Hand-over note after visiting a fabricator that runs three welding cobots.

They want to use their ordinary hand-held MIG/MAG torches on the robots. They need a torch holder for the robot's wrist: no drive, the hose outside the arm, and the welding angle set by hand.

- **Volume and cost:** 400 a year, at a works cost under €150. We are a small machine shop for robot accessories, with no money for moulds or dies and one fitter with hand tools.
- **Robot:** ISO 9409-1-50-4-M6 flange, 63 mm across: four M6 holes, 15 mm deep, on a 50 mm circle; 31.5 H7 recess; 6 H7 dowel hole. The wrist behind it reaches 60 mm from the flange's axis.
- **Torch grip:** 31.5 mm wide. Its rounded back narrows, over the top 12 mm, to 25 mm at the nozzle end and 28.5 mm at the hose end. Its belly at the hose end narrows, over the lowest 20 mm, to 12 mm. Depth behind the trigger is 44 to 48 mm, depending on make. The trigger is taken out; its rigid housing, 40 mm long, stays, hangs up to 17 mm lower and tapers to 8 mm.
- **Load:** 2 kg of torch and hanging hose, plus 50 N of hose drag from any side. The middle of the grip may give 0.5 mm.
- **Angle:** any setting over at least 160°, readable for the set-up sheet, and holding against 15 N m.
- **Torch change:** several times a shift, without tools or loose pieces, with the wire tip back within 1 mm. Changing to another make may take hand tools.
- **Rough hands:** anything screwed tight by hand will get 2.5 N m.
- **Size and mass:** closed, and with the torch parallel to the flange's axis, within 120 × 85 × 230 mm; 0.7 kg at most, as the robot's payload is nearly used up.
- **Surroundings:** spatter and grinding dust.
- **Crashes:** after a knock the holder may have moved, but nothing may have come undone. Damaged pieces must be replaceable singly, without heat.

The designer's answer:

**What the hose and the hand do to it**

Torch and drag together give 2 × 9.81 + 50 = 70 N. With the middle of the grip 130 mm from the setting axis, that is 9 N m, so the brief's 15 N m governs the angle lock. The larger load comes from the operator. A full hand on a screw closing pulls with well over a kilonewton, and that sizes the parts round the grip.

**Plates round the grip, not a block**

The obvious holder is a split block milled to the grip's shape. A block of 100 × 64 × 97 mm, less the grip, is about 476 cm³, or 1.3 kg in aluminium. Pocketing it down to the mass limit takes machine time that the €150 doesn't allow, and a casting or moulding needs tooling we can't buy.

Flat plates on edge do the same work. An upright arm carries the grip on its contoured top edge. Two U-shaped cradle plates cross the arm and guide the grip's sides. Above, a contoured spine crosses two arched jaw plates and presses on the grip's back between them. The arm's pocket takes the trigger housing and places the torch lengthwise, but only roughly.

The arm is 7.94 mm plate with a stem 37.5 mm wide. Taking the stem's width all the way to the grip, 70 N sideways on a free length of 111 mm bends it 0.3 mm. The 4.76 mm plate of the cradle and jaw plates would bend 1.4 mm. The arm's head starts 80 mm from the axis. At the end stops its lower corner is still 78 mm out, clear of the 60 mm wrist.

**A swivel that holds by friction**

Toothed faces would hold well but only in steps, and the brief wants any angle. So the arm is clamped between the flat side of a half ball on the flange and the 28 mm collar of a threaded bush. An M10 screw at 30 N m (torque factor 0.207) gives 14.5 kN. With friction 0.15 and mean radii of 15 and 12.3 mm, the two faces hold 59 N m. Even at 0.05 they hold 20 N m.

A slipping arm could unscrew the bush. Two dogs on the ball therefore stand in a keyway across the bush, so screw and bush stay still while the arm turns. Thirteen marks, 15° apart, are read against a line on the arm. A step in the neck stops the arm 2.2° past each end of the half turn.

The ball is 37.5 mm across, which lets the flange screws' 10.5 mm heads pass it by 1 mm.

**Closing on grips of different depth**

A toggle latch is quicker, but it has a fixed stroke and fine pivots that collect spatter. Separate nuts get lost. I choose a hinged jaw with a swing bolt: loosen the knob, tip the bolt out of its slot and lift the jaw. The knob stays on the bolt unless it is turned 17 times more.

With friction of 0.15 dry and 0.12 oily, in the M6 thread and under the knob's hub, 2.5 N m pulls the bolt with 1.4 and 1.75 kN. Hinge and bolt lie 26 mm either side of the grip's middle, so the grip feels twice that.

With a hinge of fixed height, a grip 2 mm off nominal would tilt the jaw by atan(2/26) = 4.4°, and the spine would bear on one edge. So the jaw's rear bar rides on two threaded sleeves, 0.75 mm a turn. They shift it from 3.2 mm below to 2.7 mm above nominal, which suits grips of about 43 to 49 mm. An M3 screw through each sleeve locks it. Resetting needs a key and a screwdriver, which the brief allows between makes.

**Crossing plates without welds or glue**

Welds would distort the plates and stop single replacement. The plates cross in half-lap slots with 0.03 mm of play, turned so that clamping presses root on root. A slanted M3 set screw in the arm or spine enters a dimple in each side plate and drives it home.

Each cradle plate takes 875 N at each eye. Below the left plate's slot, 10 mm of depth remains: 875 × 24 / 79 = 265 MPa if the slot's flanks carry nothing. That is nearly the yield of 6061-T6, so the side plates and spine are 7075-T6, at about 500 MPa. Each jaw plate is weakest between the spine's slot and its front hollow, where 8.7 mm remain: 875 × 18.3 / 61 = 262 MPa. The spine takes 3.5 kN between the jaw plates. A grip touching only in the middle would bring 4.76 mm plate to about 470 MPa, close to yield, so the spine is 7.94 mm thick: 3500 × 65.3 / 4 / 200 = 286 MPa. A grip touching only at the spine's ends would bend it, so beyond the jaw plates its edge rises clear of the grip. Arm, flange and latch bar stay in 6061-T6.

**Four bars and a bolt**

The hinge, swing and jaw bars are 12 mm 42CrMo4, tempered to 800 MPa yield. The swing bar takes the bolt's pull at mid-span: 1750 × 65.3 / 4 / 79 = 360 MPa. An M6 hole through it would leave 50 mm³ and 570 MPa, so the M6 bolt has an M4 foot.

The lower bars turn on greased 5.95 mm journals with 0.25 mm of end play at each face. Their end screws tighten on the bar and can't pinch the plates. The upper bars must not turn, so flatted tenons set them in the jaw plates. The latch bar swells to 25 mm round the bolt's slot, and a shallow seat keeps the knob's hub from sliding out.

**Making 400 a year**

All six plates are laser cut, then milled at slots and pockets, drilled, reamed or tapped, tumbled and anodised with the fits masked. The slots have relieved corners because a cutter leaves a radius there. Bars, stud, bush, washer and sleeves are turned, with short milling or drilling operations. The flange takes the most work: turned from bar, then milled for lobes, friction face and scale.

Screws, dowel, link washers and the seven-lobed knob are bought. There is no wiring. The hose hangs free outside the arm.

**Putting it together and taking it apart**

The cradle plates go onto the hinge and swing bars. The jaw plates go onto the upper bars, and the spine slides in from below, followed by the sleeves. The cradle slides up the arm's stem into its slots. Then come the bolt, the jaw, the link screws and the knob. The arm is laid on the ball last and the pivot screw tightened. Service runs backward: with the arm off the flange, a cradle or jaw comes apart with keys and a screwdriver. The thread locker is a grade that a key undoes.

**Check against the brief**

One need is missed, the wire tip's return at a torch change: the model doesn't have the springs for it.

- **Robot flange:** met. Spigot 31.48 mm, dowel 6 mm; the screws enter the robot by 14 of its 15 mm.
- **Wrist clearance:** met, 18 mm at the end stops.
- **Grip depth 44 to 48 mm:** met by the jaw's travel. The contours must be tried on each make.
- **Angle:** met, 184° between stops, with a scale.
- **Holding 15 N m:** met by calculation, 59 N m with dry faces.
- **0.5 mm give:** 0.3 mm calculated for the stem; the whole holder is to be tested.
- **Torch change:** no tools or loose pieces, met. The tip's return within 1 mm is missed, because the cradle leaves the grip 0.5 mm of side play, which grows toward the tip (0.5 + 100 / 65 = 2 mm at 100 mm beyond the cradle), and the arm's pocket is longer than the trigger housing. Before release the holder must get springs that push the torch against the same side and end each time. Their force, against friction and the hose's pull, and a place where they bear on every make have to be worked out, and the return is then to be tested.
- **2.5 N m by hand:** not fully shown. The sums above stay below yield, but for a single pull and without the notch effect of threads, holes and slots. Fatigue there, at several closings a shift, has to be worked out before release, as has the arm's head, where 6 mm remain above the left slot. The holder is also to be tested on each make. With a grip that bears all along between the jaw plates, the spine sees about 150 MPa. A grip touching only in the middle takes it to 286 MPa, of about 500. Whether the plastic grip stands 3.5 kN is open: the pressure under the edges of arm and spine must be compared with what each make allows, and if it is too high, the knob needs a torque limiter.
- **Size:** met, 106 × 73 × 205 mm of the allowed 120 × 85 × 230, with the arm upright and the jaw at its highest setting, over knob and screws.
- **Mass:** met, about 0.6 kg of 0.7.
- **Spatter and dust:** plain bearings and coarse movements suit them; wear is to be tested.
- **Crash:** the dogs keep the pivot screw from turning. There is no breakaway, so the robot's own collision stop must act. To be tested.
- **Single replacement:** met. A dowel sheared off in a blind hole would cost the flange too, so a 3.5 mm hole runs right through behind it, and a punch can drive the stump out.
- **Cost:** not costed; machining times and bought-in prices have to be added up against the €150 before release. Flat laser-cut plates, round bars and a bought knob serve it.

design.py (build123d, millimetres) builds the pieces and their assembly, and ends with product, the parts list, where each made piece names the folder of its shop programs. Its other words: bodies: what moves as one, the first standing still; joins: how the copies of a body hold; joints: a tree, each at 0 in the pose drawn; after: joints that move first; holds_by: the pair that keeps a setting, or hand, or load; stops: copies that meet at the end of a range; couples: gears, screws, belts and cables; order: each copy with the way it comes from, and how far; show: about six seconds of the product at work; stands: false if it is held, hung or bolted down; mounted: what a wall, door or bench holds; comes_out: pulls right out; hosted: borne by the machine named in part_of; part_of: the larger machine; posed: set so for the photo, and falls to its stop; carries: the load of its use; yearly: how many are made in a year; spec: the ratings, loads, sizes and flows of such a product; drives: what moves each axis; tools: tool points with their payload.

FILE: design.py
"""Cobot welding torch holder: a swivel arm on an ISO 9409-1 flange, with a cradle and a latched jaw for the torch's handle.

X runs along the flange's axis and the cross bars, Y along the pivot screw (the knob is in front, at -Y), Z up the arm.
"""

from math import cos, radians, sin, sqrt

from build123d import *


# Tool flange, ISO 9409-1-50-4-M6; x is measured from the ball's centre
PITCH_CIRCLE = 50
SCREW_ANGLES = (45, 135, 225, 315)
DOWEL_ANGLE = 90
FLANGE_HOLE = 6.6
SPIGOT_D = 31.48  # h7, for the standard's 31.5 H7 recess
SPIGOT_H, SPIGOT_CHAMFER = 5, 0.5
DOWEL_D, DOWEL_L = 6, 10  # for the standard's 6 H7 hole
DOWEL_DEPTH, DOWEL_PRESS = 7, 0.02
DOWEL_HOLE = DOWEL_D - DOWEL_PRESS
DOWEL_PUNCH = 3.5  # right through behind the dowel, to drive out a sheared stump
FLANGE_X = 33.5
FLANGE_T = 8
FACE_X = FLANGE_X + FLANGE_T
LOBE_R = 6.5
SIDE_BLEND, TOP_BLEND = 28, 10
NECK_D = 25
NECK_FILLET, BALL_FILLET = 6, 3
BALL_D = 37.5
BALL_R = BALL_D / 2
BALL_FLAT = 15
STOP_GAP = 0.5  # from the arm's round end to the step in the neck that ends the swivel both ways
ARM_STOP_X = BALL_R + STOP_GAP
TICKS, TICK_STEP = 13, 15
TICK_W, TICK_DEPTH, TICK_L = 0.8, 0.4, 4

# Pivot: the arm is clamped between the ball and the collar of a threaded bush. Two dogs key that bush to the ball, so an arm that slips
# turns neither screw nor thread. At 30 N m the A4-80 screw pulls 14.5 kN, and the two dry faces (friction 0.15, radii 15 and 12.3) hold 59 N m
PIVOT_THREAD, PIVOT_PITCH = 10, 1.5
PIVOT_SCREW_L = 25
PIVOT_HOLE = 10.5
HEAD_BORE = 16.6
HEAD_SEAT = 4.5  # from the friction face
HEAD_WASHER_D, HEAD_WASHER_T = 16, 1.5
HEAD_WASHER_BORE = 11.2  # clears the fillet under an ISO 4762 head
PIVOT_D, PIVOT_PLAY = 20, 0.06  # H7 in the arm
PIVOT_JOURNAL = PIVOT_D - PIVOT_PLAY
BOSS_H, DOG_H, DOG_W = 2, 6.5, 8  # on the ball's friction face
BARREL_L, KEYWAY_DEPTH, KEYWAY_PLAY = 5.2, 4.5, 0.06  # of the bush
COLLAR_D, COLLAR_T = 28, 5
HUB_D, HUB_L = 18, 5
LEAD_IN = 0.4

# Plates: they cross in milled half laps. The clamping force presses root on root and closes each slot's flanks on the other plate
ARM_T = 7.94
PLATE_T = 4.76
SPINE_T = 7.94  # a handle touching only in the middle takes it to 286 MPa; 4.76 would come close to yield
SPAN = 60.5  # between the side plates
PLATE_X = (SPAN + PLATE_T) / 2
OUTER_X = SPAN / 2 + PLATE_T
LAP_PLAY = 0.03  # both flanks together, over the measured thickness of the lot's plate
LAP_LEAD = 0.3  # at a slot's mouth
RELIEF_R, RELIEF_IN, RELIEF_UP = 1, 0.5, 0.8  # in a slot's corners; centre from the flank and from the root
HALF_LENGTH = 50.5  # of the arm's head and the spine

# Lap screws: a slanted set screw in arm or spine enters a dimple in each side plate and drives it home; backed off, it frees plates and bars
LAP_THREAD, LAP_PITCH, LAP_SCREW_L = 3, 0.5, 10
LAP_SLANT = 20
DIMPLE_D, DIMPLE_DEPTH = 3.2, 2
CRADLE_DIMPLE_Z, JAW_DIMPLE_Z = 84.5, 17.5  # near the neutral line of each plate

# Arm; heights from the pivot
STEM_R = BALL_R
STEM_FILLET = 10
HEAD_Z = 80
HEAD_CORNER = 11
SADDLE = [  # the handle's underside: x, height, corner radius
    (HALF_LENGTH, 103, 4),
    (33, 108, 10),
    (14.5, 110, 15),
    (2.5, 91, 5),
    (-38, 97, 15),
    (-HALF_LENGTH, 111, 3),
]
LEFT_LAP_Z, RIGHT_LAP_Z = 90, 93
INDEX_END, INDEX_DEPTH = 25, 0.3

# Cradle plates; heights from the pivot
BAR_Y, BAR_Z = 26, 135
BAR_D = 12
EYE_R = BAR_D / 2
EYE_BLEND = 20
CRADLE_CORNER = 21
MOUTH = 32
TIP_R = 2
VEE_TOP, VEE_FLOOR, VEE_R = 105, 94.5, 5  # left plate
BOWL_R, BOWL_Z = 25, 129.5  # right plate
NOTCH_W, NOTCH_Z = 14.5, 106
LIP_R, NOTCH_R = 3, 1

# Jaw; heights from the line of its two bars
JAW_RISE = 15.3
JAW_Z = BAR_Z + JAW_RISE
JAW_TOP = 27
BROW_Y, BROW_R = -2.5, 5
BACK_Y, BACK_R = 5, 20
FRONT_BLEND, REAR_BLEND = 30, 12
ROOF_Z = 7
LEFT_MOUTH, ROOF_CHAMFER, ROOF_FILLET = 25.5, 5, 3
RIGHT_MOUTH, ROOF_R = 29, 10
JAW_LAP_Z = 11.5
EAR_R = 10
EAR_X, EAR_FILLET = 24, 12
DIP_X, DIP_Z, DIP_FILLET = 16.5, 17, 8
KEEL = [  # the handle's back between the jaw plates, and clear of it beyond them: x, height, corner radius
    (-HALF_LENGTH, 15, 2),
    (-30, 4.5, 15),
    (-18, 2.5, 20),
    (-3, 5, 20),
    (8, 3.5, 20),
    (30, 5.8, 15),
    (HALF_LENGTH, 11, 5),
]

# Cross bars
EYE_HOLE = 6  # H7
JOURNAL_D = 5.95  # greased where it turns
END_PLAY = 0.25  # of the two bars that turn, at each face
TENON_D, TENON_FLATS, TENON_L = 8, 6, 2.8  # the flats clock the jaw's two bars in its plates
MORTISE_DEPTH, MORTISE_R, MORTISE_PLAY = 3, 1.25, 0.04
END_HOLE = 4.5
BAR_CHAMFER = 0.3
END_THREAD, END_PITCH = 4, 0.7
END_SCREW_L = 10
END_CORE = END_THREAD - END_PITCH
TAP_LEAD = 2.5 * END_PITCH  # of a form C tap
THREAD_SPARE, DRILL_SPARE = 1.25, 1.5  # full thread past the screw's tip, and hole past the tap
DRILL_POINT = 0.3  # of the drill's diameter, at 118 degrees

# Latch bar
SWELL_X, SWELL_BLEND = 26, 33
SWELL_D = 25
LATCH_TOP, LATCH_UNDER, LATCH_FRONT, LATCH_CHAMFER = 6.5, 6.1, 8.5, 2.5  # flats, from the axis
SEAT_D, SEAT_DEPTH = 20, 1
SEAT_RELIEF_D, SEAT_RELIEF = 12, 0.3  # only the rim of the knob's hub bears, never its brass insert
SLOT_W, SLOT_MOUTH_R = 6.6, 2

# Rear links: the jaw bar rides on two threaded sleeves, which set the jaw's height to the handle. A screw through each locks it to the hinge bar
LINK_X = 15
LINK_THREAD, LINK_PITCH = 3, 0.5
LINK_SCREW_L = 25
SLEEVE_THREAD, SLEEVE_PITCH = 6, 0.75
SLEEVE_BORE, SLEEVE_PLAY = 3.2, 0.08
SLEEVE_SEAT, SLEEVE_FOOT = 4, 1.2  # above the hinge bar's axis, and its length without thread
WASHER_RISE = 8.7  # above the jaw bar's axis
SLEEVE_L = JAW_RISE + WASHER_RISE - SLEEVE_SEAT
WASHER_D, WASHER_T = 9, 0.8  # ISO 7093
DRIVE_W, DRIVE_DEPTH = 1, 1.5  # screwdriver slot in sleeve and stud
THREAD_CHAMFER = 0.6

# Swing bolt and knob: a full hand pulls the bolt with 1.4 kN dry (friction 0.15) and 1.75 kN oily (0.12), and the jaw presses the handle with twice that.
# At 1.75 kN the swing bar sees 360 MPa, the jaw bar 310, the stud's foot 200, the jaw plates 262 and the left cradle plate 115 (265 if its flanks bore nothing)
STUD_THREAD, STUD_PITCH = 6, 1
STUD_TOP, STUD_THREAD_L = 40, 25  # above the swing bar's axis
STUD_SEAT = 5  # the shoulder, above that axis
FOOT_THREAD, FOOT_PITCH, FOOT_L = 4, 0.7, 10  # a thin foot leaves the swing bar its strength
FOOT_RUNOUT, FOOT_PLAY = 1.5, 0.2
KNOB_D, KNOB_H, KNOB_LOBES = 30, 23, 7
KNOB_HUB, KNOB_HUB_H = 18, 10
KNOB_DOME_R, KNOB_HOLE = 28, 11
FLUTE_R, FLUTE_ROOT, LOBE_FILLET = 5, 12.5, 3
INSERT_D, INSERT_L = 9, 12
KNOB_GAP = 2.5
KNOB_TURN = 12
KNOB_TORQUE = 2.5  # N m, the most that a hand gives
KNOB_Z = JAW_Z + LATCH_TOP - SEAT_DEPTH + KNOB_GAP

# Travel and load; 0 is the arm upright and the jaw level, as on a handle; empty, the jaw falls to its stop
OVERTRAVEL = 2.2  # past each end of the scale
SWIVEL = (-OVERTRAVEL, 180 + OVERTRAVEL)
JAW_SWING = (-3.5, 155.8)
JAW_HEIGHT = (LATCH_UNDER + EYE_R - JAW_RISE, WASHER_RISE - EYE_R)
BOLT_SWING = (-0.8, 191.5)
SLEEVE_TURN = tuple(-360 * height / SLEEVE_PITCH for height in reversed(JAW_HEIGHT))
LOW_HANDLE = 1.5
KNOB_SEATED = -360 * (KNOB_GAP + LOW_HANDLE) / STUD_PITCH
KNOB_LOWEST = -360 * (KNOB_GAP - JAW_HEIGHT[0]) / STUD_PITCH
KNOB_OFF = 360 * 17
HANDLE_Z = 130
TORCH_KG, HOSE_DRAG = 2, 50  # torch with its hanging hose, and newtons; an estimate

PIVOT_Z = PITCH_CIRCLE / 2 * sin(radians(45)) + LOBE_R
UP = (Align.CENTER, Align.CENTER, Align.MIN)
DOWN = (Align.CENTER, Align.CENTER, Align.MAX)


def on_pitch_circle(angle):
    return Vector(cos(radians(angle)), sin(radians(angle))) * PITCH_CIRCLE / 2


def rounded(corners):
    """A polygon of (u, v, corner radius), anticlockwise."""
    with BuildSketch() as polygon:
        Polygon(*[(u, v) for u, v, _ in corners], align=None)
        for u, v, radius in corners:
            if radius:
                fillet(polygon.vertices().sort_by_distance((u, v, 0))[0], radius)
    return polygon.sketch


def blend(a, radius_a, b, radius_b, radius):
    """Where a hollow arc touches the circles about a and b, on the right of the way from a to b."""
    a, b = Vector(a), Vector(b)
    apart, way = (b - a).length, (b - a).normalized()
    along = ((radius_a + radius) ** 2 - (radius_b + radius) ** 2 + apart**2) / (2 * apart)
    centre = a + way * along + Vector(way.Y, -way.X) * sqrt((radius_a + radius) ** 2 - along**2)
    return a + (centre - a).normalized() * radius_a, b + (centre - b).normalized() * radius_b


def lobed_outline():
    """Four screw lobes and the dowel's lobe, joined by hollow arcs."""
    angles = sorted((*SCREW_ANGLES, DOWEL_ANGLE))
    pairs = list(zip(angles, angles[1:] + angles[:1]))
    radii = [TOP_BLEND if DOWEL_ANGLE in pair else SIDE_BLEND for pair in pairs]
    hollows = [blend(on_pitch_circle(a), LOBE_R, on_pitch_circle(b), LOBE_R, r) for (a, b), r in zip(pairs, radii)]
    with BuildSketch() as lobes:
        with BuildLine():
            for k, (start, end) in enumerate(hollows):
                RadiusArc(hollows[k - 1][1], start, -LOBE_R)
                RadiusArc(start, end, radii[k])
        make_face()
    return lobes.sketch


def waist():
    """The ends of the fillet between ball and neck, as (x, radius)."""
    centre_r = NECK_D / 2 + BALL_FILLET
    centre = Vector(sqrt((BALL_R + BALL_FILLET) ** 2 - centre_r**2), centre_r)
    return centre.normalized() * BALL_R, Vector(centre.X, NECK_D / 2)


def knuckle_profile():
    """Half section of ball and neck."""
    neck_r = NECK_D / 2
    on_ball, on_neck = waist()
    with BuildSketch() as profile:
        with BuildLine():
            Polyline((-BALL_R, 0), (FLANGE_X, 0), (FLANGE_X, neck_r + NECK_FILLET))
            RadiusArc((FLANGE_X, neck_r + NECK_FILLET), (FLANGE_X - NECK_FILLET, neck_r), NECK_FILLET)
            Line((FLANGE_X - NECK_FILLET, neck_r), on_neck)
            RadiusArc(on_neck, on_ball, BALL_FILLET)
            RadiusArc(on_ball, (-BALL_R, 0), -BALL_R)
        make_face()
    return profile.sketch


def make_flange():
    with BuildPart() as flange:
        revolve(knuckle_profile(), Axis.X)
        extrude(Plane.YZ.offset(FLANGE_X) * lobed_outline(), FLANGE_T, dir=(1, 0, 0))
        mounting_face = Plane.YZ.offset(FACE_X)
        with BuildSketch(mounting_face):
            Circle(SPIGOT_D / 2)
        extrude(amount=SPIGOT_H)
        chamfer(flange.faces().sort_by(Axis.X)[-1].edges(), SPIGOT_CHAMFER)
        with Locations(mounting_face):
            with Locations(*[on_pitch_circle(angle) for angle in SCREW_ANGLES]):
                Hole(FLANGE_HOLE / 2, FLANGE_T)
            with Locations(on_pitch_circle(DOWEL_ANGLE)):
                CounterSinkHole(DOWEL_HOLE / 2, DOWEL_D / 2 + LEAD_IN, DOWEL_DEPTH, 90)
                Hole(DOWEL_PUNCH / 2, FLANGE_T)
        # friction face: the rear half of the ball gives way to the arm
        with Locations((ARM_STOP_X, 0, 0)):
            Box(3 * BALL_R, 2 * BALL_R, 3 * BALL_R, align=(Align.MAX, Align.MIN, Align.CENTER), mode=Mode.SUBTRACT)
        # boss for the arm; two flats and the screw's hole leave a pair of dogs
        with BuildSketch(Plane.ZX):
            Circle(PIVOT_JOURNAL / 2)
        extrude(amount=DOG_H)
        chamfer(flange.edges().filter_by(GeomType.CIRCLE).sort_by_distance((0, DOG_H, 0))[0], LEAD_IN)
        with BuildSketch(Plane.ZX.offset(BOSS_H)):
            Circle(PIVOT_D / 2)
            Rectangle(DOG_W, PIVOT_D, mode=Mode.SUBTRACT)
        extrude(amount=DOG_H, mode=Mode.SUBTRACT)
        # flat and counterbore for the pivot screw
        flat = Plane.XZ.offset(BALL_FLAT)
        with Locations(flat):
            Cylinder(BALL_R, BALL_R, align=UP, mode=Mode.SUBTRACT)
            CounterBoreHole(PIVOT_HOLE / 2, HEAD_BORE / 2, BALL_FLAT - HEAD_SEAT, BALL_FLAT + DOG_H)
        # scale
        with BuildSketch(Plane.XZ):
            with PolarLocations(BALL_R - TICK_DEPTH + TICK_W, TICKS, 90, (TICKS - 1) * TICK_STEP, endpoint=True):
                SlotOverall(2 * TICK_W, TICK_W)
        extrude(amount=TICK_L, mode=Mode.SUBTRACT)
    return flange.part


def lap_slot(mate, depth, lead=LAP_LEAD):
    """A slot for a plate of that thickness, rising from its root at the origin, with relieved corners and a lead-in."""
    half = (mate + LAP_PLAY) / 2
    side = [(half, 0), (half, depth - lead), (half + lead, depth), (half + lead, depth + 1)] if lead else [(half, 0), (half, depth + 1)]
    with BuildSketch() as slot:
        Polygon(*side, *[(-u, v) for u, v in reversed(side)], align=None)
        with Locations((RELIEF_IN - half, RELIEF_UP), (half - RELIEF_IN, RELIEF_UP)):
            Circle(RELIEF_R)
    return slot.sketch


def laps(slots):
    """Slots given as (place and way of the root, thickness of the mate, depth, lead-in)."""
    return [place * lap_slot(*sizes) for place, *sizes in slots]


ARM_LAPS = [(Location((x, root), 180), PLATE_T, root - HEAD_Z, LAP_LEAD) for x, root in ((-PLATE_X, LEFT_LAP_Z), (PLATE_X, RIGHT_LAP_Z))]
SPINE_LAPS = [(Location((x, JAW_LAP_Z)), PLATE_T, JAW_TOP - JAW_LAP_Z, LAP_LEAD) for x in (-PLATE_X, PLATE_X)]
LEFT_CRADLE_LAP = (Location((0, LEFT_LAP_Z - BAR_Z)), ARM_T, VEE_FLOOR - LEFT_LAP_Z, 0)  # the vee is its lead-in
RIGHT_CRADLE_LAP = (Location((0, RIGHT_LAP_Z - BAR_Z)), ARM_T, NOTCH_Z - RIGHT_LAP_Z, LAP_LEAD)
JAW_LAP = (Location((0, JAW_LAP_Z), 180), SPINE_T, JAW_LAP_Z - ROOF_Z, LAP_LEAD)

# Axes of the lap screws in each piece: the origin lies on the side plate's face, and z points back to the screw's socket
RUN, RISE = cos(radians(LAP_SLANT)), sin(radians(LAP_SLANT))
ARM_SCREWS = [Plane((side * OUTER_X, CRADLE_DIMPLE_Z, ARM_T / 2), z_dir=(side * RUN, -RISE, 0)) for side in (-1, 1)]
SPINE_SCREWS = [Plane((side * SPAN / 2, JAW_DIMPLE_Z, SPINE_T / 2), z_dir=(-side * RUN, RISE, 0)) for side in (-1, 1)]
LEFT_CRADLE_SCREW = Plane((0, CRADLE_DIMPLE_Z - BAR_Z, 0), z_dir=(0, -RISE, -RUN))
RIGHT_CRADLE_SCREW = Plane((0, CRADLE_DIMPLE_Z - BAR_Z, PLATE_T), z_dir=(0, -RISE, RUN))
LEFT_JAW_SCREW = Plane((0, JAW_DIMPLE_Z, PLATE_T), z_dir=(0, RISE, RUN))
RIGHT_JAW_SCREW = Plane((0, JAW_DIMPLE_Z, 0), z_dir=(0, RISE, -RUN))


def arm_outline():
    head = [(-HALF_LENGTH, HEAD_Z, HEAD_CORNER), (-STEM_R, HEAD_Z, STEM_FILLET), (-STEM_R, 0, 0)]
    head += [(-x, z, radius) for x, z, radius in reversed(head)]
    with BuildSketch() as outline:
        add(rounded(head + SADDLE))
        Circle(STEM_R)
    return outline.sketch


def make_arm():
    with BuildPart() as arm:
        with BuildSketch():
            add(arm_outline())
            add(laps(ARM_LAPS), mode=Mode.SUBTRACT)
        extrude(amount=ARM_T)
        # pivot bore; its rear chamfer clears the fillet under the bush's collar
        with Locations(Plane.XY.offset(ARM_T), UNDERSIDE):
            CounterSinkHole(PIVOT_D / 2, PIVOT_D / 2 + LEAD_IN, ARM_T, 90)
        with Locations(*[axis.offset(-1) for axis in ARM_SCREWS]):
            Cylinder(LAP_THREAD / 2, 2 * LAP_SCREW_L, align=UP, mode=Mode.SUBTRACT)
        # index line
        with BuildSketch(Plane.XY.offset(ARM_T)):
            with Locations((0, BALL_R)):
                Rectangle(TICK_W, INDEX_END - BALL_R, align=(Align.CENTER, Align.MIN))
        extrude(amount=-INDEX_DEPTH, mode=Mode.SUBTRACT)
    return arm.part


def vee_opening():
    side = [(ARM_T / 2, VEE_FLOOR, 0), (MOUTH / 2, VEE_TOP, VEE_R), (MOUTH / 2, BAR_Z + BAR_D, 0)]
    return rounded(side + [(-y, z, radius) for y, z, radius in reversed(side)])


def bowl_opening():
    lip = (NOTCH_W / 2, BOWL_Z - sqrt(BOWL_R**2 - (BOWL_R - (MOUTH - NOTCH_W) / 2) ** 2))
    with BuildSketch() as opening:
        with BuildLine():
            Polyline((0, NOTCH_Z), (NOTCH_W / 2, NOTCH_Z), lip)
            RadiusArc(lip, (MOUTH / 2, BOWL_Z), -BOWL_R)
            Polyline((MOUTH / 2, BOWL_Z), (MOUTH / 2, BAR_Z + BAR_D), (0, BAR_Z + BAR_D))
            mirror(about=Plane.YZ)
        make_face()
        for side in (-1, 1):
            fillet(opening.vertices().sort_by_distance((side * lip[0], lip[1], 0))[0], LIP_R)
            fillet(opening.vertices().sort_by_distance((side * lip[0], NOTCH_Z, 0))[0], NOTCH_R)
    return opening.sketch


def cradle_outline(opening):
    """A U with an eye on each prong."""
    top = BAR_Z + EYE_R
    with BuildSketch() as outline:
        add(rounded([(-BAR_Y, HEAD_Z, CRADLE_CORNER), (BAR_Y, HEAD_Z, CRADLE_CORNER), (BAR_Y, top, 0), (-BAR_Y, top, 0)]))
        with Locations((-BAR_Y, BAR_Z), (BAR_Y, BAR_Z)):
            Circle(EYE_R)
        for y in (-BAR_Y, BAR_Y):
            fillet(outline.vertices().sort_by_distance((y, BAR_Z - EYE_R, 0))[0], EYE_BLEND)
        add(opening, mode=Mode.SUBTRACT)
        for y in (-MOUTH / 2, MOUTH / 2):
            fillet(outline.vertices().sort_by_distance((y, top, 0))[0], TIP_R)
    return Pos(0, -BAR_Z) * outline.sketch


def jaw_outline(opening, mouth):
    """An arch, hollowed in front for the fingers on the knob."""
    brow, back = (BROW_Y, JAW_TOP - BROW_R), (BACK_Y, JAW_TOP - BACK_R)
    rear = blend((BAR_Y, 0), EYE_R, back, BACK_R, REAR_BLEND)
    front = blend(brow, BROW_R, (-BAR_Y, 0), EYE_R, FRONT_BLEND)
    with BuildSketch() as outline:
        with BuildLine():
            Line((-BAR_Y, -EYE_R), (BAR_Y, -EYE_R))
            RadiusArc((BAR_Y, -EYE_R), rear[0], -EYE_R)
            RadiusArc(*rear, REAR_BLEND)
            RadiusArc(rear[1], (BACK_Y, JAW_TOP), -BACK_R)
            Line((BACK_Y, JAW_TOP), (BROW_Y, JAW_TOP))
            RadiusArc((BROW_Y, JAW_TOP), front[0], -BROW_R)
            RadiusArc(*front, FRONT_BLEND)
            RadiusArc(front[1], (-BAR_Y, -EYE_R), -EYE_R, short_sagitta=front[1].X < -BAR_Y)
        make_face()
        add(opening, mode=Mode.SUBTRACT)
        for y in (-mouth / 2, mouth / 2):
            fillet(outline.vertices().sort_by_distance((y, -EYE_R, 0))[0], TIP_R)
    return outline.sketch


def left_jaw_outline():
    half = LEFT_MOUTH / 2
    side = [(half, -BAR_D, 0), (half, ROOF_Z - ROOF_CHAMFER, ROOF_FILLET), (half - ROOF_CHAMFER, ROOF_Z, ROOF_FILLET)]
    return jaw_outline(rounded(side + [(-y, z, radius) for y, z, radius in reversed(side)]), LEFT_MOUTH)


def right_jaw_outline():
    half = RIGHT_MOUTH / 2
    return jaw_outline(rounded([(half, -BAR_D, 0), (half, ROOF_Z, ROOF_R), (-half, ROOF_Z, ROOF_R), (-half, -BAR_D, 0)]), RIGHT_MOUTH)


def side_plate(outline, lap, screw):
    """A plate with its lap slot, and the dimple for its lap screw."""
    with BuildPart() as plate:
        with BuildSketch():
            add(outline)
            add(laps([lap]), mode=Mode.SUBTRACT)
        extrude(amount=PLATE_T)
        with Locations(screw.offset(-DIMPLE_DEPTH)):
            Cylinder(DIMPLE_D / 2, 2 * DIMPLE_DEPTH, align=UP, mode=Mode.SUBTRACT)
            Cone(0, DIMPLE_D / 2, DRILL_POINT * DIMPLE_D, align=DOWN, mode=Mode.SUBTRACT)
    return plate.part


def cradle_plate(opening, lap, screw, inner_face):
    """Two reamed eyes, led in from the side of the bars. The slot opens upward, so that the bars pull the plate against the arm."""
    with BuildPart() as plate:
        add(side_plate(cradle_outline(opening), lap, screw))
        with Locations(inner_face):
            with GridLocations(2 * BAR_Y, 0, 2, 1):
                CounterSinkHole(EYE_HOLE / 2, EYE_HOLE / 2 + LEAD_IN, PLATE_T, 90)
    return plate.part


def mortise_outline():
    with BuildSketch() as mortise:
        RectangleRounded(TENON_D + MORTISE_PLAY, TENON_FLATS + MORTISE_PLAY, MORTISE_R)
    return mortise.sketch


def jaw_plate(outline, screw, inner_face):
    """Two blind mortises for the bars' tenons. The slot opens downward, so that the plate bears on the spine."""
    with BuildPart() as plate:
        add(side_plate(outline, JAW_LAP, screw))
        with BuildSketch(inner_face):
            with GridLocations(2 * BAR_Y, 0, 2, 1):
                add(mortise_outline())
        extrude(amount=-MORTISE_DEPTH, mode=Mode.SUBTRACT)
        face = plate.faces().filter_by(Plane.XY).sort_by(Axis(inner_face.origin, inner_face.z_dir))[-1]
        chamfer([edge for wire in face.inner_wires() for edge in wire.edges() if abs(edge.center().X) > BAR_Y / 2], BAR_CHAMFER)
        with GridLocations(2 * BAR_Y, 0, 2, 1):
            Hole(END_HOLE / 2)
    return plate.part


TOP_FACE, UNDERSIDE = Plane.XY.offset(PLATE_T), Plane((0, 0, 0), (1, 0, 0), (0, 0, -1))


def make_left_cradle_plate():
    return cradle_plate(vee_opening(), LEFT_CRADLE_LAP, LEFT_CRADLE_SCREW, TOP_FACE)


def make_right_cradle_plate():
    return cradle_plate(bowl_opening(), RIGHT_CRADLE_LAP, RIGHT_CRADLE_SCREW, UNDERSIDE)


def make_left_jaw_plate():
    return jaw_plate(left_jaw_outline(), LEFT_JAW_SCREW, TOP_FACE)


def make_right_jaw_plate():
    return jaw_plate(right_jaw_outline(), RIGHT_JAW_SCREW, UNDERSIDE)


def spine_outline():
    ear = [(HALF_LENGTH, JAW_TOP, EAR_R), (EAR_X, JAW_TOP, EAR_FILLET), (DIP_X, DIP_Z, DIP_FILLET)]
    return rounded(KEEL + ear + [(-x, z, radius) for x, z, radius in reversed(ear)])


def make_spine():
    with BuildPart() as spine:
        with BuildSketch():
            add(spine_outline())
            add(laps(SPINE_LAPS), mode=Mode.SUBTRACT)
        extrude(amount=SPINE_T)
        with Locations(*[axis.offset(-1) for axis in SPINE_SCREWS]):
            Cylinder(LAP_THREAD / 2, 2 * LAP_SCREW_L, align=UP, mode=Mode.SUBTRACT)
    return spine.part


# Ends of the bars: shoulder, end, diameter between them, depth of the tap's tip
TAPPED = END_SCREW_L + THREAD_SPARE + TAP_LEAD
TURNING_ENDS = (SPAN / 2 - END_PLAY, OUTER_X + END_PLAY, JOURNAL_D, TAPPED)
FIXED_ENDS = (SPAN / 2, SPAN / 2 + TENON_L, TENON_D, TAPPED - PLATE_T + TENON_L)


def bar_profile(shoulder, end, diameter, tapped):
    """Half section of a cross bar, with a journal or tenon and a tapped hole at each end."""
    journal, thread, core = diameter / 2, END_THREAD / 2, END_CORE / 2
    floor = end - tapped - DRILL_SPARE
    side = [
        (floor - DRILL_POINT * END_CORE, 0),
        (floor, core),
        (end - tapped, core),
        (end - tapped, thread),
        (end, thread),
        (end, journal - BAR_CHAMFER),
        (end - BAR_CHAMFER, journal),
        (shoulder, journal),
        (shoulder, BAR_D / 2),
    ]
    with BuildSketch() as profile:
        Polygon(*side, *[(-x, r) for x, r in reversed(side)], align=None)
    return profile.sketch


def tenon_flats():
    """What is milled off above and below both tenons, seen along Y."""
    with BuildSketch() as flats:
        with GridLocations(SPAN + PLATE_T, TENON_FLATS + EYE_R, 2, 2):
            Rectangle(PLATE_T, EYE_R)
    return Plane.XZ * flats.sketch


def make_hinge_bar():
    with BuildPart() as bar:
        revolve(bar_profile(*TURNING_ENDS), Axis.X)
        with Locations((-LINK_X, 0, EYE_R), (LINK_X, 0, EYE_R)):
            CounterBoreHole(LINK_THREAD / 2, SLEEVE_THREAD / 2, EYE_R - SLEEVE_SEAT, BAR_D)
    return bar.part


def make_swing_bar():
    with BuildPart() as bar:
        revolve(bar_profile(*TURNING_ENDS), Axis.X)
        with Locations((0, 0, EYE_R)):
            CounterBoreHole(FOOT_THREAD / 2, (STUD_THREAD + FOOT_PLAY) / 2, EYE_R - STUD_SEAT, BAR_D)
            Hole((FOOT_THREAD + FOOT_PLAY) / 2, EYE_R - STUD_SEAT + FOOT_RUNOUT)
    return bar.part


def make_jaw_bar():
    with BuildPart() as bar:
        revolve(bar_profile(*FIXED_ENDS), Axis.X)
        extrude(tenon_flats(), BAR_D, both=True, mode=Mode.SUBTRACT)
        with GridLocations(2 * LINK_X, 0, 2, 1):
            Hole(SLEEVE_THREAD / 2)
    return bar.part


def swell_crest():
    """The crest's radius, and where it runs into the hollow arcs on both sides, as x and radius."""
    rise = (SWELL_D - BAR_D) / 2
    crest_r = (SWELL_X**2 + rise**2) / (2 * rise) - SWELL_BLEND
    share = crest_r / (crest_r + SWELL_BLEND)
    return crest_r, SWELL_X * share, SWELL_D / 2 - rise * share


def swell_profile():
    """Half section of the latch bar's middle."""
    crest_r, x, r = swell_crest()
    with BuildSketch() as profile:
        with BuildLine():
            Line((-SWELL_X, EYE_R), (SWELL_X, EYE_R))
            RadiusArc((SWELL_X, EYE_R), (x, r), SWELL_BLEND)
            RadiusArc((x, r), (-x, r), -crest_r)
            RadiusArc((-x, r), (-SWELL_X, EYE_R), SWELL_BLEND)
        make_face()
    return profile.sketch


def slot_outline():
    """The bolt's slot, open to the front, with a rounded mouth."""
    half, flare = SLOT_W / 2, SLOT_W / 2 + SLOT_MOUTH_R
    with BuildSketch() as slot:
        with BuildLine():
            RadiusArc((-flare, -LATCH_FRONT), (-half, SLOT_MOUTH_R - LATCH_FRONT), -SLOT_MOUTH_R)
            Line((-half, SLOT_MOUTH_R - LATCH_FRONT), (-half, 0))
            ThreePointArc((-half, 0), (0, half), (half, 0))
            Line((half, 0), (half, SLOT_MOUTH_R - LATCH_FRONT))
            RadiusArc((half, SLOT_MOUTH_R - LATCH_FRONT), (flare, -LATCH_FRONT), -SLOT_MOUTH_R)
            Polyline((flare, -LATCH_FRONT), (flare, -SWELL_D), (-flare, -SWELL_D), (-flare, -LATCH_FRONT))
        make_face()
    return slot.sketch


def make_latch_bar():
    with BuildPart() as bar:
        with BuildSketch():
            add(bar_profile(*FIXED_ENDS))
            add(swell_profile())
        revolve(axis=Axis.X)
        # flats on top, below and in front, with two chamfers
        with BuildSketch(Plane.YZ) as flats:
            with Locations((-LATCH_FRONT, -LATCH_UNDER)):
                Rectangle(SWELL_D, LATCH_UNDER + LATCH_TOP, align=(Align.MIN, Align.MIN))
            chamfer(flats.vertices().group_by(Axis.X)[0], LATCH_CHAMFER)
        extrude(amount=OUTER_X, both=True, mode=Mode.INTERSECT)
        extrude(tenon_flats(), BAR_D, both=True, mode=Mode.SUBTRACT)
        extrude(slot_outline(), BAR_D, both=True, mode=Mode.SUBTRACT)
        # the seat keeps the knob from slipping out of the slot
        with Locations((0, 0, LATCH_TOP)):
            Hole(SEAT_D / 2, SEAT_DEPTH)
            Cone(SEAT_D / 2, SEAT_D / 2 + LEAD_IN, LEAD_IN, align=DOWN, mode=Mode.SUBTRACT)
            Hole(SEAT_RELIEF_D / 2, SEAT_DEPTH + SEAT_RELIEF)
    return bar.part


def make_link_sleeve():
    with BuildPart() as sleeve:
        Cylinder((SLEEVE_THREAD - SLEEVE_PLAY) / 2, SLEEVE_FOOT, align=UP)
        with Locations((0, 0, SLEEVE_FOOT)):
            Cylinder(SLEEVE_THREAD / 2, SLEEVE_L - SLEEVE_FOOT, align=UP)
        rims = sleeve.edges().filter_by(GeomType.CIRCLE).sort_by(Axis.Z)
        chamfer(rims[0], BAR_CHAMFER)
        chamfer(sleeve.edges().filter_by(GeomType.CIRCLE).sort_by(Axis.Z)[-1], THREAD_CHAMFER)
        Hole(SLEEVE_BORE / 2)
        with Locations((0, 0, SLEEVE_L)):
            Box(BAR_D, DRIVE_W, DRIVE_DEPTH, align=DOWN, mode=Mode.SUBTRACT)
    return sleeve.part


def make_swing_stud():
    with BuildPart() as stud:
        Cylinder(STUD_THREAD / 2, STUD_TOP - STUD_SEAT, align=UP)
        Cylinder(FOOT_THREAD / 2, FOOT_L, align=DOWN)
        rims = stud.edges().filter_by(GeomType.CIRCLE).sort_by(Axis.Z)
        chamfer([rims[0], rims[-1]], THREAD_CHAMFER)
        with Locations((0, 0, STUD_TOP - STUD_SEAT)):
            Box(BAR_D, DRIVE_W, DRIVE_DEPTH, align=DOWN, mode=Mode.SUBTRACT)
    return stud.part


def make_pivot_bush():
    with BuildPart() as bush:
        Cylinder(COLLAR_D / 2, COLLAR_T, align=DOWN)
        Cylinder(HUB_D / 2, COLLAR_T + HUB_L, align=DOWN)
        Cylinder(PIVOT_JOURNAL / 2, BARREL_L, align=UP)
        rims = bush.edges().filter_by(GeomType.CIRCLE).group_by(Axis.Z)
        chamfer([rims[0][0], rims[1].sort_by(SortBy.RADIUS)[-1], rims[-1][0]], LEAD_IN)
        with Locations((0, 0, BARREL_L)):
            CounterBoreHole(PIVOT_THREAD / 2, PIVOT_HOLE / 2, KEYWAY_DEPTH)
        # keyway for the ball's dogs, with a lead-in
        half = (DOG_W + KEYWAY_PLAY) / 2
        side = [(half, BARREL_L - KEYWAY_DEPTH), (half, BARREL_L - LEAD_IN), (half + LEAD_IN, BARREL_L)]
        with BuildSketch(Plane.YZ):
            Polygon(*side, *[(-y, z) for y, z in reversed(side)], align=None)
        extrude(amount=PIVOT_D, both=True, mode=Mode.SUBTRACT)
    return bush.part


def make_pivot_washer():
    with BuildPart() as washer:
        Cylinder(HEAD_WASHER_D / 2, HEAD_WASHER_T, align=UP)
        Hole(HEAD_WASHER_BORE / 2)
    return washer.part


# Bought parts


def hexagon(across_flats):
    with BuildSketch() as socket:
        RegularPolygon(across_flats / 2, 6, major_radius=False)
    return socket.sketch


def hexalobe(across_lobes):
    with BuildSketch() as socket:
        Circle(across_lobes / 2)
        with PolarLocations(0.55 * across_lobes, 6):
            Circle(0.19 * across_lobes, mode=Mode.SUBTRACT)
    return socket.sketch


def button_screw(d, length, head_d, head_h, socket):
    """ISO 7380."""
    tip, rim, crown = 0.1 * d, 0.15 * head_h, 0.5 * d
    with BuildPart() as screw:
        with BuildSketch(Plane.XZ):
            with BuildLine():
                Polyline((crown, head_h), (0, head_h), (0, -length), (d / 2 - tip, -length), (d / 2, tip - length), (d / 2, 0), (head_d / 2, 0), (head_d / 2, rim))
                RadiusArc((head_d / 2, rim), (crown, head_h), -0.6 * head_d)
            make_face()
        revolve(axis=Axis.Z)
        extrude(Pos(Z=head_h) * socket, -0.65 * head_h, mode=Mode.SUBTRACT)
    return screw.part


def cap_screw(d, length, head_d, key):
    """ISO 4762."""
    with BuildPart() as screw:
        Cylinder(head_d / 2, d, align=UP)
        fillet(screw.edges().sort_by(Axis.Z)[-1], 0.1 * d)
        Cylinder(d / 2, length, align=DOWN)
        chamfer(screw.edges().sort_by(Axis.Z)[0], 0.08 * d)
        extrude(Pos(Z=d) * hexagon(key), -0.55 * d, mode=Mode.SUBTRACT)
    return screw.part


def make_flange_screw():
    return button_screw(6, 22, 10.5, 3.3, hexagon(4))


def make_bar_screw():
    return button_screw(END_THREAD, END_SCREW_L, 7.6, 2.2, hexalobe(3.8))


def make_pivot_screw():
    return cap_screw(PIVOT_THREAD, PIVOT_SCREW_L, 16, 8)


def make_link_screw():
    return cap_screw(LINK_THREAD, LINK_SCREW_L, 5.5, 2.5)


LAP_TIP = 0.12 * LAP_THREAD


def make_lap_screw():
    """ISO 4026."""
    with BuildPart() as screw:
        Cylinder(LAP_THREAD / 2, LAP_SCREW_L, align=DOWN)
        chamfer(screw.edges().sort_by(Axis.Z)[0], LAP_TIP)
        extrude(hexagon(1.5), -2, mode=Mode.SUBTRACT)
    return screw.part


def make_dowel():
    with BuildPart() as dowel:
        Cylinder(DOWEL_D / 2, DOWEL_L, align=UP)
        chamfer(dowel.edges().filter_by(GeomType.CIRCLE), 0.6)
    return dowel.part


def make_link_washer():
    with BuildPart() as washer:
        Cylinder(WASHER_D / 2, WASHER_T, align=UP)
        Hole(SLEEVE_BORE / 2)
    return washer.part


def make_star_knob():
    with BuildPart() as knob:
        with BuildSketch(Plane.XY.offset(KNOB_HUB_H)) as star:
            Circle(KNOB_D / 2)
            with PolarLocations(FLUTE_ROOT + FLUTE_R, KNOB_LOBES):
                Circle(FLUTE_R, mode=Mode.SUBTRACT)
            fillet(star.vertices(), LOBE_FILLET)
        extrude(amount=KNOB_H - KNOB_HUB_H)
        with Locations((0, 0, KNOB_H - KNOB_DOME_R)):
            Sphere(KNOB_DOME_R, mode=Mode.INTERSECT)
        Cylinder(KNOB_HUB / 2, KNOB_HUB_H, align=UP)
        with Locations((0, 0, KNOB_H)):
            CounterBoreHole(INSERT_D / 2, KNOB_HOLE / 2, KNOB_H - INSERT_L, KNOB_H)
    return knob.part


def make_knob_insert():
    with BuildPart() as insert:
        Cylinder(INSERT_D / 2, INSERT_L, align=UP)
        Hole(STUD_THREAD / 2)
    return insert.part


def at(x, y, z):
    """A point of the product, with its height measured from the pivot."""
    return (x, y, PIVOT_Z + z)


def facing_left(x, y, z):
    return Location(at(x, y, z), (0, -90, 0))


def facing_right(x, y, z):
    return Location(at(x, y, z), (0, 90, 0))


def facing_front(y, z=0, turn=0):
    return Location(at(0, y, z), (90, 0, turn))


def across(x, z):
    return Location(Plane(at(x, 0, z), (0, 1, 0), (1, 0, 0)))

FRONT = -ARM_T / 2
SCREW_PLACES = [(FRONT + p.X, p.Y) for p in map(on_pitch_circle, SCREW_ANGLES)]
BAR_ENDS = [(OUTER_X + END_PLAY, BAR_Y, BAR_Z), (OUTER_X + END_PLAY, -BAR_Y, BAR_Z), (OUTER_X, BAR_Y, JAW_Z), (OUTER_X, -BAR_Y, JAW_Z)]
LINKS = (-LINK_X, LINK_X)
ARM_PLACE, SPINE_PLACE = facing_front(-FRONT), facing_front(SPINE_T / 2, JAW_Z)
LAP_SCREW_OUT = LAP_SCREW_L - DIMPLE_DEPTH - DRILL_POINT * (DIMPLE_D - LAP_THREAD + 2 * LAP_TIP)  # with its tip in the dimple's cone
LAP_SCREWS = [place * axis.offset(LAP_SCREW_OUT).location for place, axes in ((ARM_PLACE, ARM_SCREWS), (SPINE_PLACE, SPINE_SCREWS)) for axis in axes]

if __name__ == "__main__":
    flange_screw, bar_screw, link_screw = make_flange_screw(), make_bar_screw(), make_link_screw()
    link_sleeve, link_washer, lap_screw = make_link_sleeve(), make_link_washer(), make_lap_screw()
    assembly = Compound(children=[
        Location(at(0, FRONT, 0)) * make_flange(),  # Flange-1
        facing_right(FACE_X - DOWEL_DEPTH, FRONT, PITCH_CIRCLE / 2) * make_dowel(),  # Dowel-1
        *[facing_left(FLANGE_X, y, z) * flange_screw for y, z in SCREW_PLACES],  # Flange screw
        ARM_PLACE * make_arm(),  # Arm-1
        ARM_PLACE * make_pivot_bush(),  # Pivot bush-1
        facing_front(FRONT - HEAD_SEAT) * make_pivot_washer(),  # Pivot washer-1
        facing_front(FRONT - HEAD_SEAT - HEAD_WASHER_T, turn=-20) * make_pivot_screw(),  # Pivot screw-1
        across(-OUTER_X, BAR_Z) * make_left_cradle_plate(),  # Left cradle plate-1
        across(SPAN / 2, BAR_Z) * make_right_cradle_plate(),  # Right cradle plate-1
        Location(at(0, BAR_Y, BAR_Z)) * make_hinge_bar(),  # Hinge bar-1
        Location(at(0, -BAR_Y, BAR_Z)) * make_swing_bar(),  # Swing bar-1
        across(-OUTER_X, JAW_Z) * make_left_jaw_plate(),  # Left jaw plate-1
        across(SPAN / 2, JAW_Z) * make_right_jaw_plate(),  # Right jaw plate-1
        SPINE_PLACE * make_spine(),  # Spine-1
        *[place * lap_screw for place in LAP_SCREWS],  # Lap screw
        Location(at(0, BAR_Y, JAW_Z)) * make_jaw_bar(),  # Jaw bar-1
        Location(at(0, -BAR_Y, JAW_Z)) * make_latch_bar(),  # Latch bar-1
        *[facing_left(-x, y, z) * bar_screw for x, y, z in BAR_ENDS],  # Bar screw
        *[facing_right(x, y, z) * bar_screw for x, y, z in BAR_ENDS],  # Bar screw
        *[Location(at(x, BAR_Y, BAR_Z + SLEEVE_SEAT)) * link_sleeve for x in LINKS],  # Link sleeve
        *[Location(at(x, BAR_Y, JAW_Z + WASHER_RISE)) * link_washer for x in LINKS],  # Link washer
        *[Location(at(x, BAR_Y, JAW_Z + WASHER_RISE + WASHER_T)) * link_screw for x in LINKS],  # Link screw
        Location(at(0, -BAR_Y, BAR_Z + STUD_SEAT)) * make_swing_stud(),  # Swing stud-1
        Location(at(0, -BAR_Y, KNOB_Z), (0, 0, KNOB_TURN)) * make_star_knob(),  # Star knob-1
        Location(at(0, -BAR_Y, KNOB_Z), (0, 0, KNOB_TURN)) * make_knob_insert(),  # Knob insert-1
    ])

ANODISED = {"material": "aluminium 6061-T6", "finish": "#2e3136 anodised"}
STRONG_ANODISED = {**ANODISED, "material": "aluminium 7075-T6"}  # the side plates and the spine: a full hand on the knob would take 6061 past 0.6 of its yield
BLACKENED = {"material": "free-cutting steel 11SMnPb30", "finish": "blackened steel"}
TOUGH_BLACKENED = {**BLACKENED, "material": "alloy steel 42CrMo4"}  # 42CrMo4+QT to EN 10083-3, cut as sold at 30 HRC (yield 800 MPa)
KNOB = "star knob 30, seven lobes, M6 through bush"
BARS = ("Hinge bar-1", "Swing bar-1", "Jaw bar-1", "Latch bar-1")  # in the order of their screws


def thread(d, pitch, start, end, male=False):
    return {"male": male, "d": d, "pitch": pitch, "from": start, "to": end}


def copies(name, *numbers):
    return [f"{name}-{number}" for number in numbers]


product = {
    "name": "Cobot welding torch holder",
    "yearly": 400,  # an estimate
    "pieces": {
        "Flange": {"folder": "flange", **ANODISED},
        "Arm": {"folder": "arm", **ANODISED},
        "Left cradle plate": {"folder": "left_cradle_plate", **STRONG_ANODISED},
        "Right cradle plate": {"folder": "right_cradle_plate", **STRONG_ANODISED},
        "Left jaw plate": {"folder": "left_jaw_plate", **STRONG_ANODISED},
        "Right jaw plate": {"folder": "right_jaw_plate", **STRONG_ANODISED},
        "Spine": {"folder": "spine", **STRONG_ANODISED},
        "Latch bar": {"folder": "latch_bar", **ANODISED},
        "Jaw bar": {"folder": "jaw_bar", **TOUGH_BLACKENED, "threads": [thread(SLEEVE_THREAD, SLEEVE_PITCH, [x, 0, -EYE_R], [x, 0, EYE_R]) for x in LINKS]},
        "Hinge bar": {"folder": "hinge_bar", **TOUGH_BLACKENED},
        "Swing bar": {"folder": "swing_bar", **TOUGH_BLACKENED, "threads": [thread(FOOT_THREAD, FOOT_PITCH, [0, 0, -EYE_R], [0, 0, STUD_SEAT - FOOT_RUNOUT])]},
        "Swing stud": {"folder": "swing_stud", **TOUGH_BLACKENED, "finish": "zinc steel", "threads": [
            thread(FOOT_THREAD, FOOT_PITCH, [0, 0, -FOOT_L], [0, 0, -FOOT_RUNOUT], male=True),
            thread(STUD_THREAD, STUD_PITCH, [0, 0, STUD_TOP - STUD_SEAT - STUD_THREAD_L], [0, 0, STUD_TOP - STUD_SEAT], male=True),
        ]},
        "Pivot bush": {"folder": "pivot_bush", **BLACKENED},
        "Pivot washer": {"folder": "pivot_washer", **TOUGH_BLACKENED},  # no standard M10 washer is small enough for the counterbore
        "Link sleeve": {"folder": "link_sleeve", "material": "stainless steel 303", "finish": "stainless steel", "threads": [
            thread(SLEEVE_THREAD, SLEEVE_PITCH, [0, 0, SLEEVE_FOOT], [0, 0, SLEEVE_L], male=True),
        ]},
        "Flange screw": {"bought": "ISO7380 M6x22", "finish": "stainless steel", "hosted": True},  # for holes 15 deep; a robot with shallower ones takes a shorter screw
        "Bar screw": {"bought": "ISO7380 M4x10", "finish": "stainless steel"},
        "Pivot screw": {"bought": "ISO4762 M10x25", "finish": "stainless steel"},
        "Link screw": {"bought": "ISO4762 M3x25", "finish": "stainless steel"},
        "Lap screw": {"bought": "ISO4026 M3x10", "finish": "stainless steel"},
        "Dowel": {"bought": "ISO2338 6x10"},
        "Link washer": {"bought": "large or penny washer ISO7093 M3, 9 x 0.8, zinc steel", "material": "mild steel", "finish": "zinc steel", "grams": 0.35},
        "Star knob": {"bought": KNOB, "material": "pa6, glass-filled", "finish": "#3a3841 plastic", "grams": 10},
        "Knob insert": {"bought": KNOB, "material": "brass", "finish": "brass", "grams": 3.6, "threads": [thread(STUD_THREAD, STUD_PITCH, [0, 0, 0], [0, 0, INSERT_L])]},
    },
    "bodies": {
        "flange": ["Flange-1", "Dowel-1", *copies("Flange screw", 1, 2, 3, 4), "Pivot bush-1", "Pivot washer-1", "Pivot screw-1"],
        "arm": ["Arm-1", "Left cradle plate-1", "Right cradle plate-1", *copies("Lap screw", 1, 2)],
        "hinge": ["Hinge bar-1", *copies("Bar screw", 1, 5), *copies("Link washer", 1, 2), *copies("Link screw", 1, 2)],
        "left link": ["Link sleeve-1"],
        "right link": ["Link sleeve-2"],
        "jaw": ["Left jaw plate-1", "Right jaw plate-1", "Spine-1", "Jaw bar-1", "Latch bar-1", *copies("Bar screw", 3, 4, 7, 8), *copies("Lap screw", 3, 4)],
        "bolt": ["Swing bar-1", "Swing stud-1", *copies("Bar screw", 2, 6)],
        "knob": ["Star knob-1", "Knob insert-1"],
    },
    "joins": [
        ["Dowel-1", "Flange-1", "press"],
        # medium-strength thread locker, which a key undoes
        ["Swing stud-1", "Swing bar-1", "glue"],
        *[[screw, bar, "glue"] for k, bar in enumerate(BARS, 1) for screw in copies("Bar screw", k, k + len(BARS))],
        *[[screw, "Hinge bar-1", "glue"] for screw in copies("Link screw", 1, 2)],
        *[[screw, "Arm-1", "glue"] for screw in copies("Lap screw", 1, 2)],
        *[[screw, "Spine-1", "glue"] for screw in copies("Lap screw", 3, 4)],
    ],
    "joints": [
        {"name": "swivel", "type": "hinge", "on": "flange", "moves": "arm", "at": at(0, 0, 0), "axis": [0, -1, 0], "range": SWIVEL, "holds_by": ["Pivot bush-1", "Arm-1"]},
        {"name": "jaw", "type": "hinge", "on": "arm", "moves": "hinge", "at": at(0, BAR_Y, BAR_Z), "axis": [-1, 0, 0], "range": JAW_SWING, "after": {"bolt": 90}, "holds_by": "hand", "posed": True},
        {"name": "height", "type": "slide", "on": "hinge", "moves": "jaw", "at": at(0, BAR_Y, JAW_Z), "axis": [0, 0, 1], "range": JAW_HEIGHT},
        {"name": "left link", "type": "hinge", "on": "hinge", "moves": "left link", "at": at(-LINK_X, BAR_Y, JAW_Z), "axis": [0, 0, 1], "range": SLEEVE_TURN, "after": {"bolt": 90}, "holds_by": ["Link washer-1", "Link sleeve-1"]},
        {"name": "right link", "type": "hinge", "on": "hinge", "moves": "right link", "at": at(LINK_X, BAR_Y, JAW_Z), "axis": [0, 0, 1], "holds_by": ["Link washer-2", "Link sleeve-2"]},
        {"name": "bolt", "type": "hinge", "on": "arm", "moves": "bolt", "at": at(0, -BAR_Y, BAR_Z), "axis": [1, 0, 0], "range": BOLT_SWING, "holds_by": "hand"},
        {"name": "knob", "type": "screw", "on": "bolt", "moves": "knob", "at": at(0, -BAR_Y, KNOB_Z), "axis": [0, 0, 1], "pitch": STUD_PITCH, "range": [KNOB_LOWEST, KNOB_OFF], "after": {"left link": SLEEVE_TURN[1]}, "comes_out": True},
    ],
    "couples": [  # both sleeves are given the same turns
        {"follows": "height", "drive": "left link", "ratio": -SLEEVE_PITCH / 360, "between": ["Jaw bar-1", "Link sleeve-1"]},
        {"follows": "right link", "drive": "height", "ratio": -360 / SLEEVE_PITCH, "between": ["Link sleeve-2", "Jaw bar-1"]},
    ],
    "stops": [
        {"joint": "swivel", "at": SWIVEL[0], "between": ["Arm-1", "Flange-1"]},
        {"joint": "swivel", "at": SWIVEL[1], "between": ["Arm-1", "Flange-1"]},
        {"joint": "jaw", "at": JAW_SWING[0], "between": ["Latch bar-1", "Swing bar-1"]},
        {"joint": "jaw", "at": JAW_SWING[1], "between": ["Left jaw plate-1", "Left cradle plate-1"]},
        {"joint": "height", "at": JAW_HEIGHT[0], "between": ["Latch bar-1", "Swing bar-1"]},
        {"joint": "height", "at": JAW_HEIGHT[1], "between": ["Jaw bar-1", "Link washer-1"]},
        {"joint": "bolt", "at": BOLT_SWING[0], "between": ["Swing stud-1", "Latch bar-1"]},
        {"joint": "bolt", "at": BOLT_SWING[1], "between": ["Star knob-1", "Arm-1"]},
        {"joint": "knob", "at": KNOB_LOWEST, "between": ["Star knob-1", "Latch bar-1"]},
    ],
    "order": [
        {"group": "cradle", "steps": [
            {"put": ["Left cradle plate-1"]},
            {"put": ["Hinge bar-1", "Swing bar-1"], "from": [1, 0, 0], "travel": 15},
            {"put": ["Right cradle plate-1"], "from": [1, 0, 0], "travel": 15},
            {"put": copies("Bar screw", 1, 2), "from": [-1, 0, 0], "travel": 20},
            {"put": copies("Bar screw", 5, 6), "from": [1, 0, 0], "travel": 20},
        ]},
        {"group": "jaw", "steps": [
            {"put": ["Left jaw plate-1"]},
            {"put": ["Jaw bar-1", "Latch bar-1"], "from": [1, 0, 0], "travel": 15},
            {"put": ["Right jaw plate-1"], "from": [1, 0, 0], "travel": 15},
            {"put": ["Spine-1"], "from": [0, 0, -1], "travel": 45},
            {"put": copies("Bar screw", 3, 4), "from": [-1, 0, 0], "travel": 20},
            {"put": copies("Bar screw", 7, 8), "from": [1, 0, 0], "travel": 20},
            {"put": ["Lap screw-3"], "from": [RUN, 0, RISE], "travel": 20},
            {"put": ["Lap screw-4"], "from": [-RUN, 0, RISE], "travel": 20},
            {"put": copies("Link sleeve", 1, 2), "from": [0, 0, -1], "travel": 25},
        ]},
        {"group": "holder", "steps": [
            {"put": ["Arm-1"]},
            {"put": ["@cradle"], "from": [0, 0, -1], "travel": 170},
            {"put": ["Lap screw-1"], "from": [-RUN, 0, -RISE], "travel": 20},
            {"put": ["Lap screw-2"], "from": [RUN, 0, -RISE], "travel": 20},
            {"put": ["Swing stud-1"], "from": [0, 0, 1], "travel": 20},
            {"put": ["@jaw"], "from": [0, 0, 1], "travel": 40},
            {"put": copies("Link washer", 1, 2), "from": [0, 0, 1], "travel": 25},
            {"put": copies("Link screw", 1, 2), "from": [0, 0, 1], "travel": 50},
            {"put": ["Star knob-1", "Knob insert-1"], "from": [0, 0, 1], "travel": 30},
        ]},
        {"put": ["Flange-1"]},
        {"put": ["Dowel-1"], "from": [1, 0, 0], "travel": 15},
        {"put": ["@holder"], "from": [0, 1, 0], "travel": 70},
        {"put": ["Pivot bush-1"], "from": [0, 1, 0], "travel": 20},
        {"put": ["Pivot washer-1"], "from": [0, -1, 0], "travel": 20},
        {"put": ["Pivot screw-1"], "from": [0, -1, 0], "travel": 40},
        {"put": copies("Flange screw", 1, 2, 3, 4), "from": [-1, 0, 0], "travel": 30},
    ],
    "show": [
        {"move": {"bolt": 100}, "seconds": 0.6},
        {"move": {"jaw": 110}, "seconds": 0.9},
        {"move": {"jaw": 0}, "seconds": 0.9},
        {"move": {"left link": 360 * LOW_HANDLE / SLEEVE_PITCH}, "seconds": 0.5},
        {"move": {"bolt": 0}, "seconds": 0.6},
        {"move": {"knob": KNOB_SEATED}, "seconds": 1},
        {"move": {"swivel": 135}, "seconds": 1.4},
        {"move": {"swivel": 45}, "seconds": 1},
    ],
    "drives": [],  # every axis is set by hand; the holder has no motor, cable or board
    "stands": False,
    "part_of": "collaborative welding robot",
    "mounted": ["Flange-1", *copies("Flange screw", 1, 2, 3, 4)],
    "tools": [{"on": "Arm-1", "at": at(0, 0, HANDLE_Z), "payload_kg": TORCH_KG}],
    "carries": [
        {"on": ["Left cradle plate-1", "Right cradle plate-1"], "newtons": 9.81 * TORCH_KG + HOSE_DRAG},
        {"on": ["Left cradle plate-1", "Right cradle plate-1"], "newtons": 9.81 * TORCH_KG + HOSE_DRAG, "way": [0, -1, 0]},
    ],
    "spec": {
        "grams": 600,
        "mates": [["Flange-1", "PCD 50"]],
        "loads": [{"joint": "swivel", "newton_metres": 15}, {"joint": "knob", "newton_metres": KNOB_TORQUE}],
    },
}
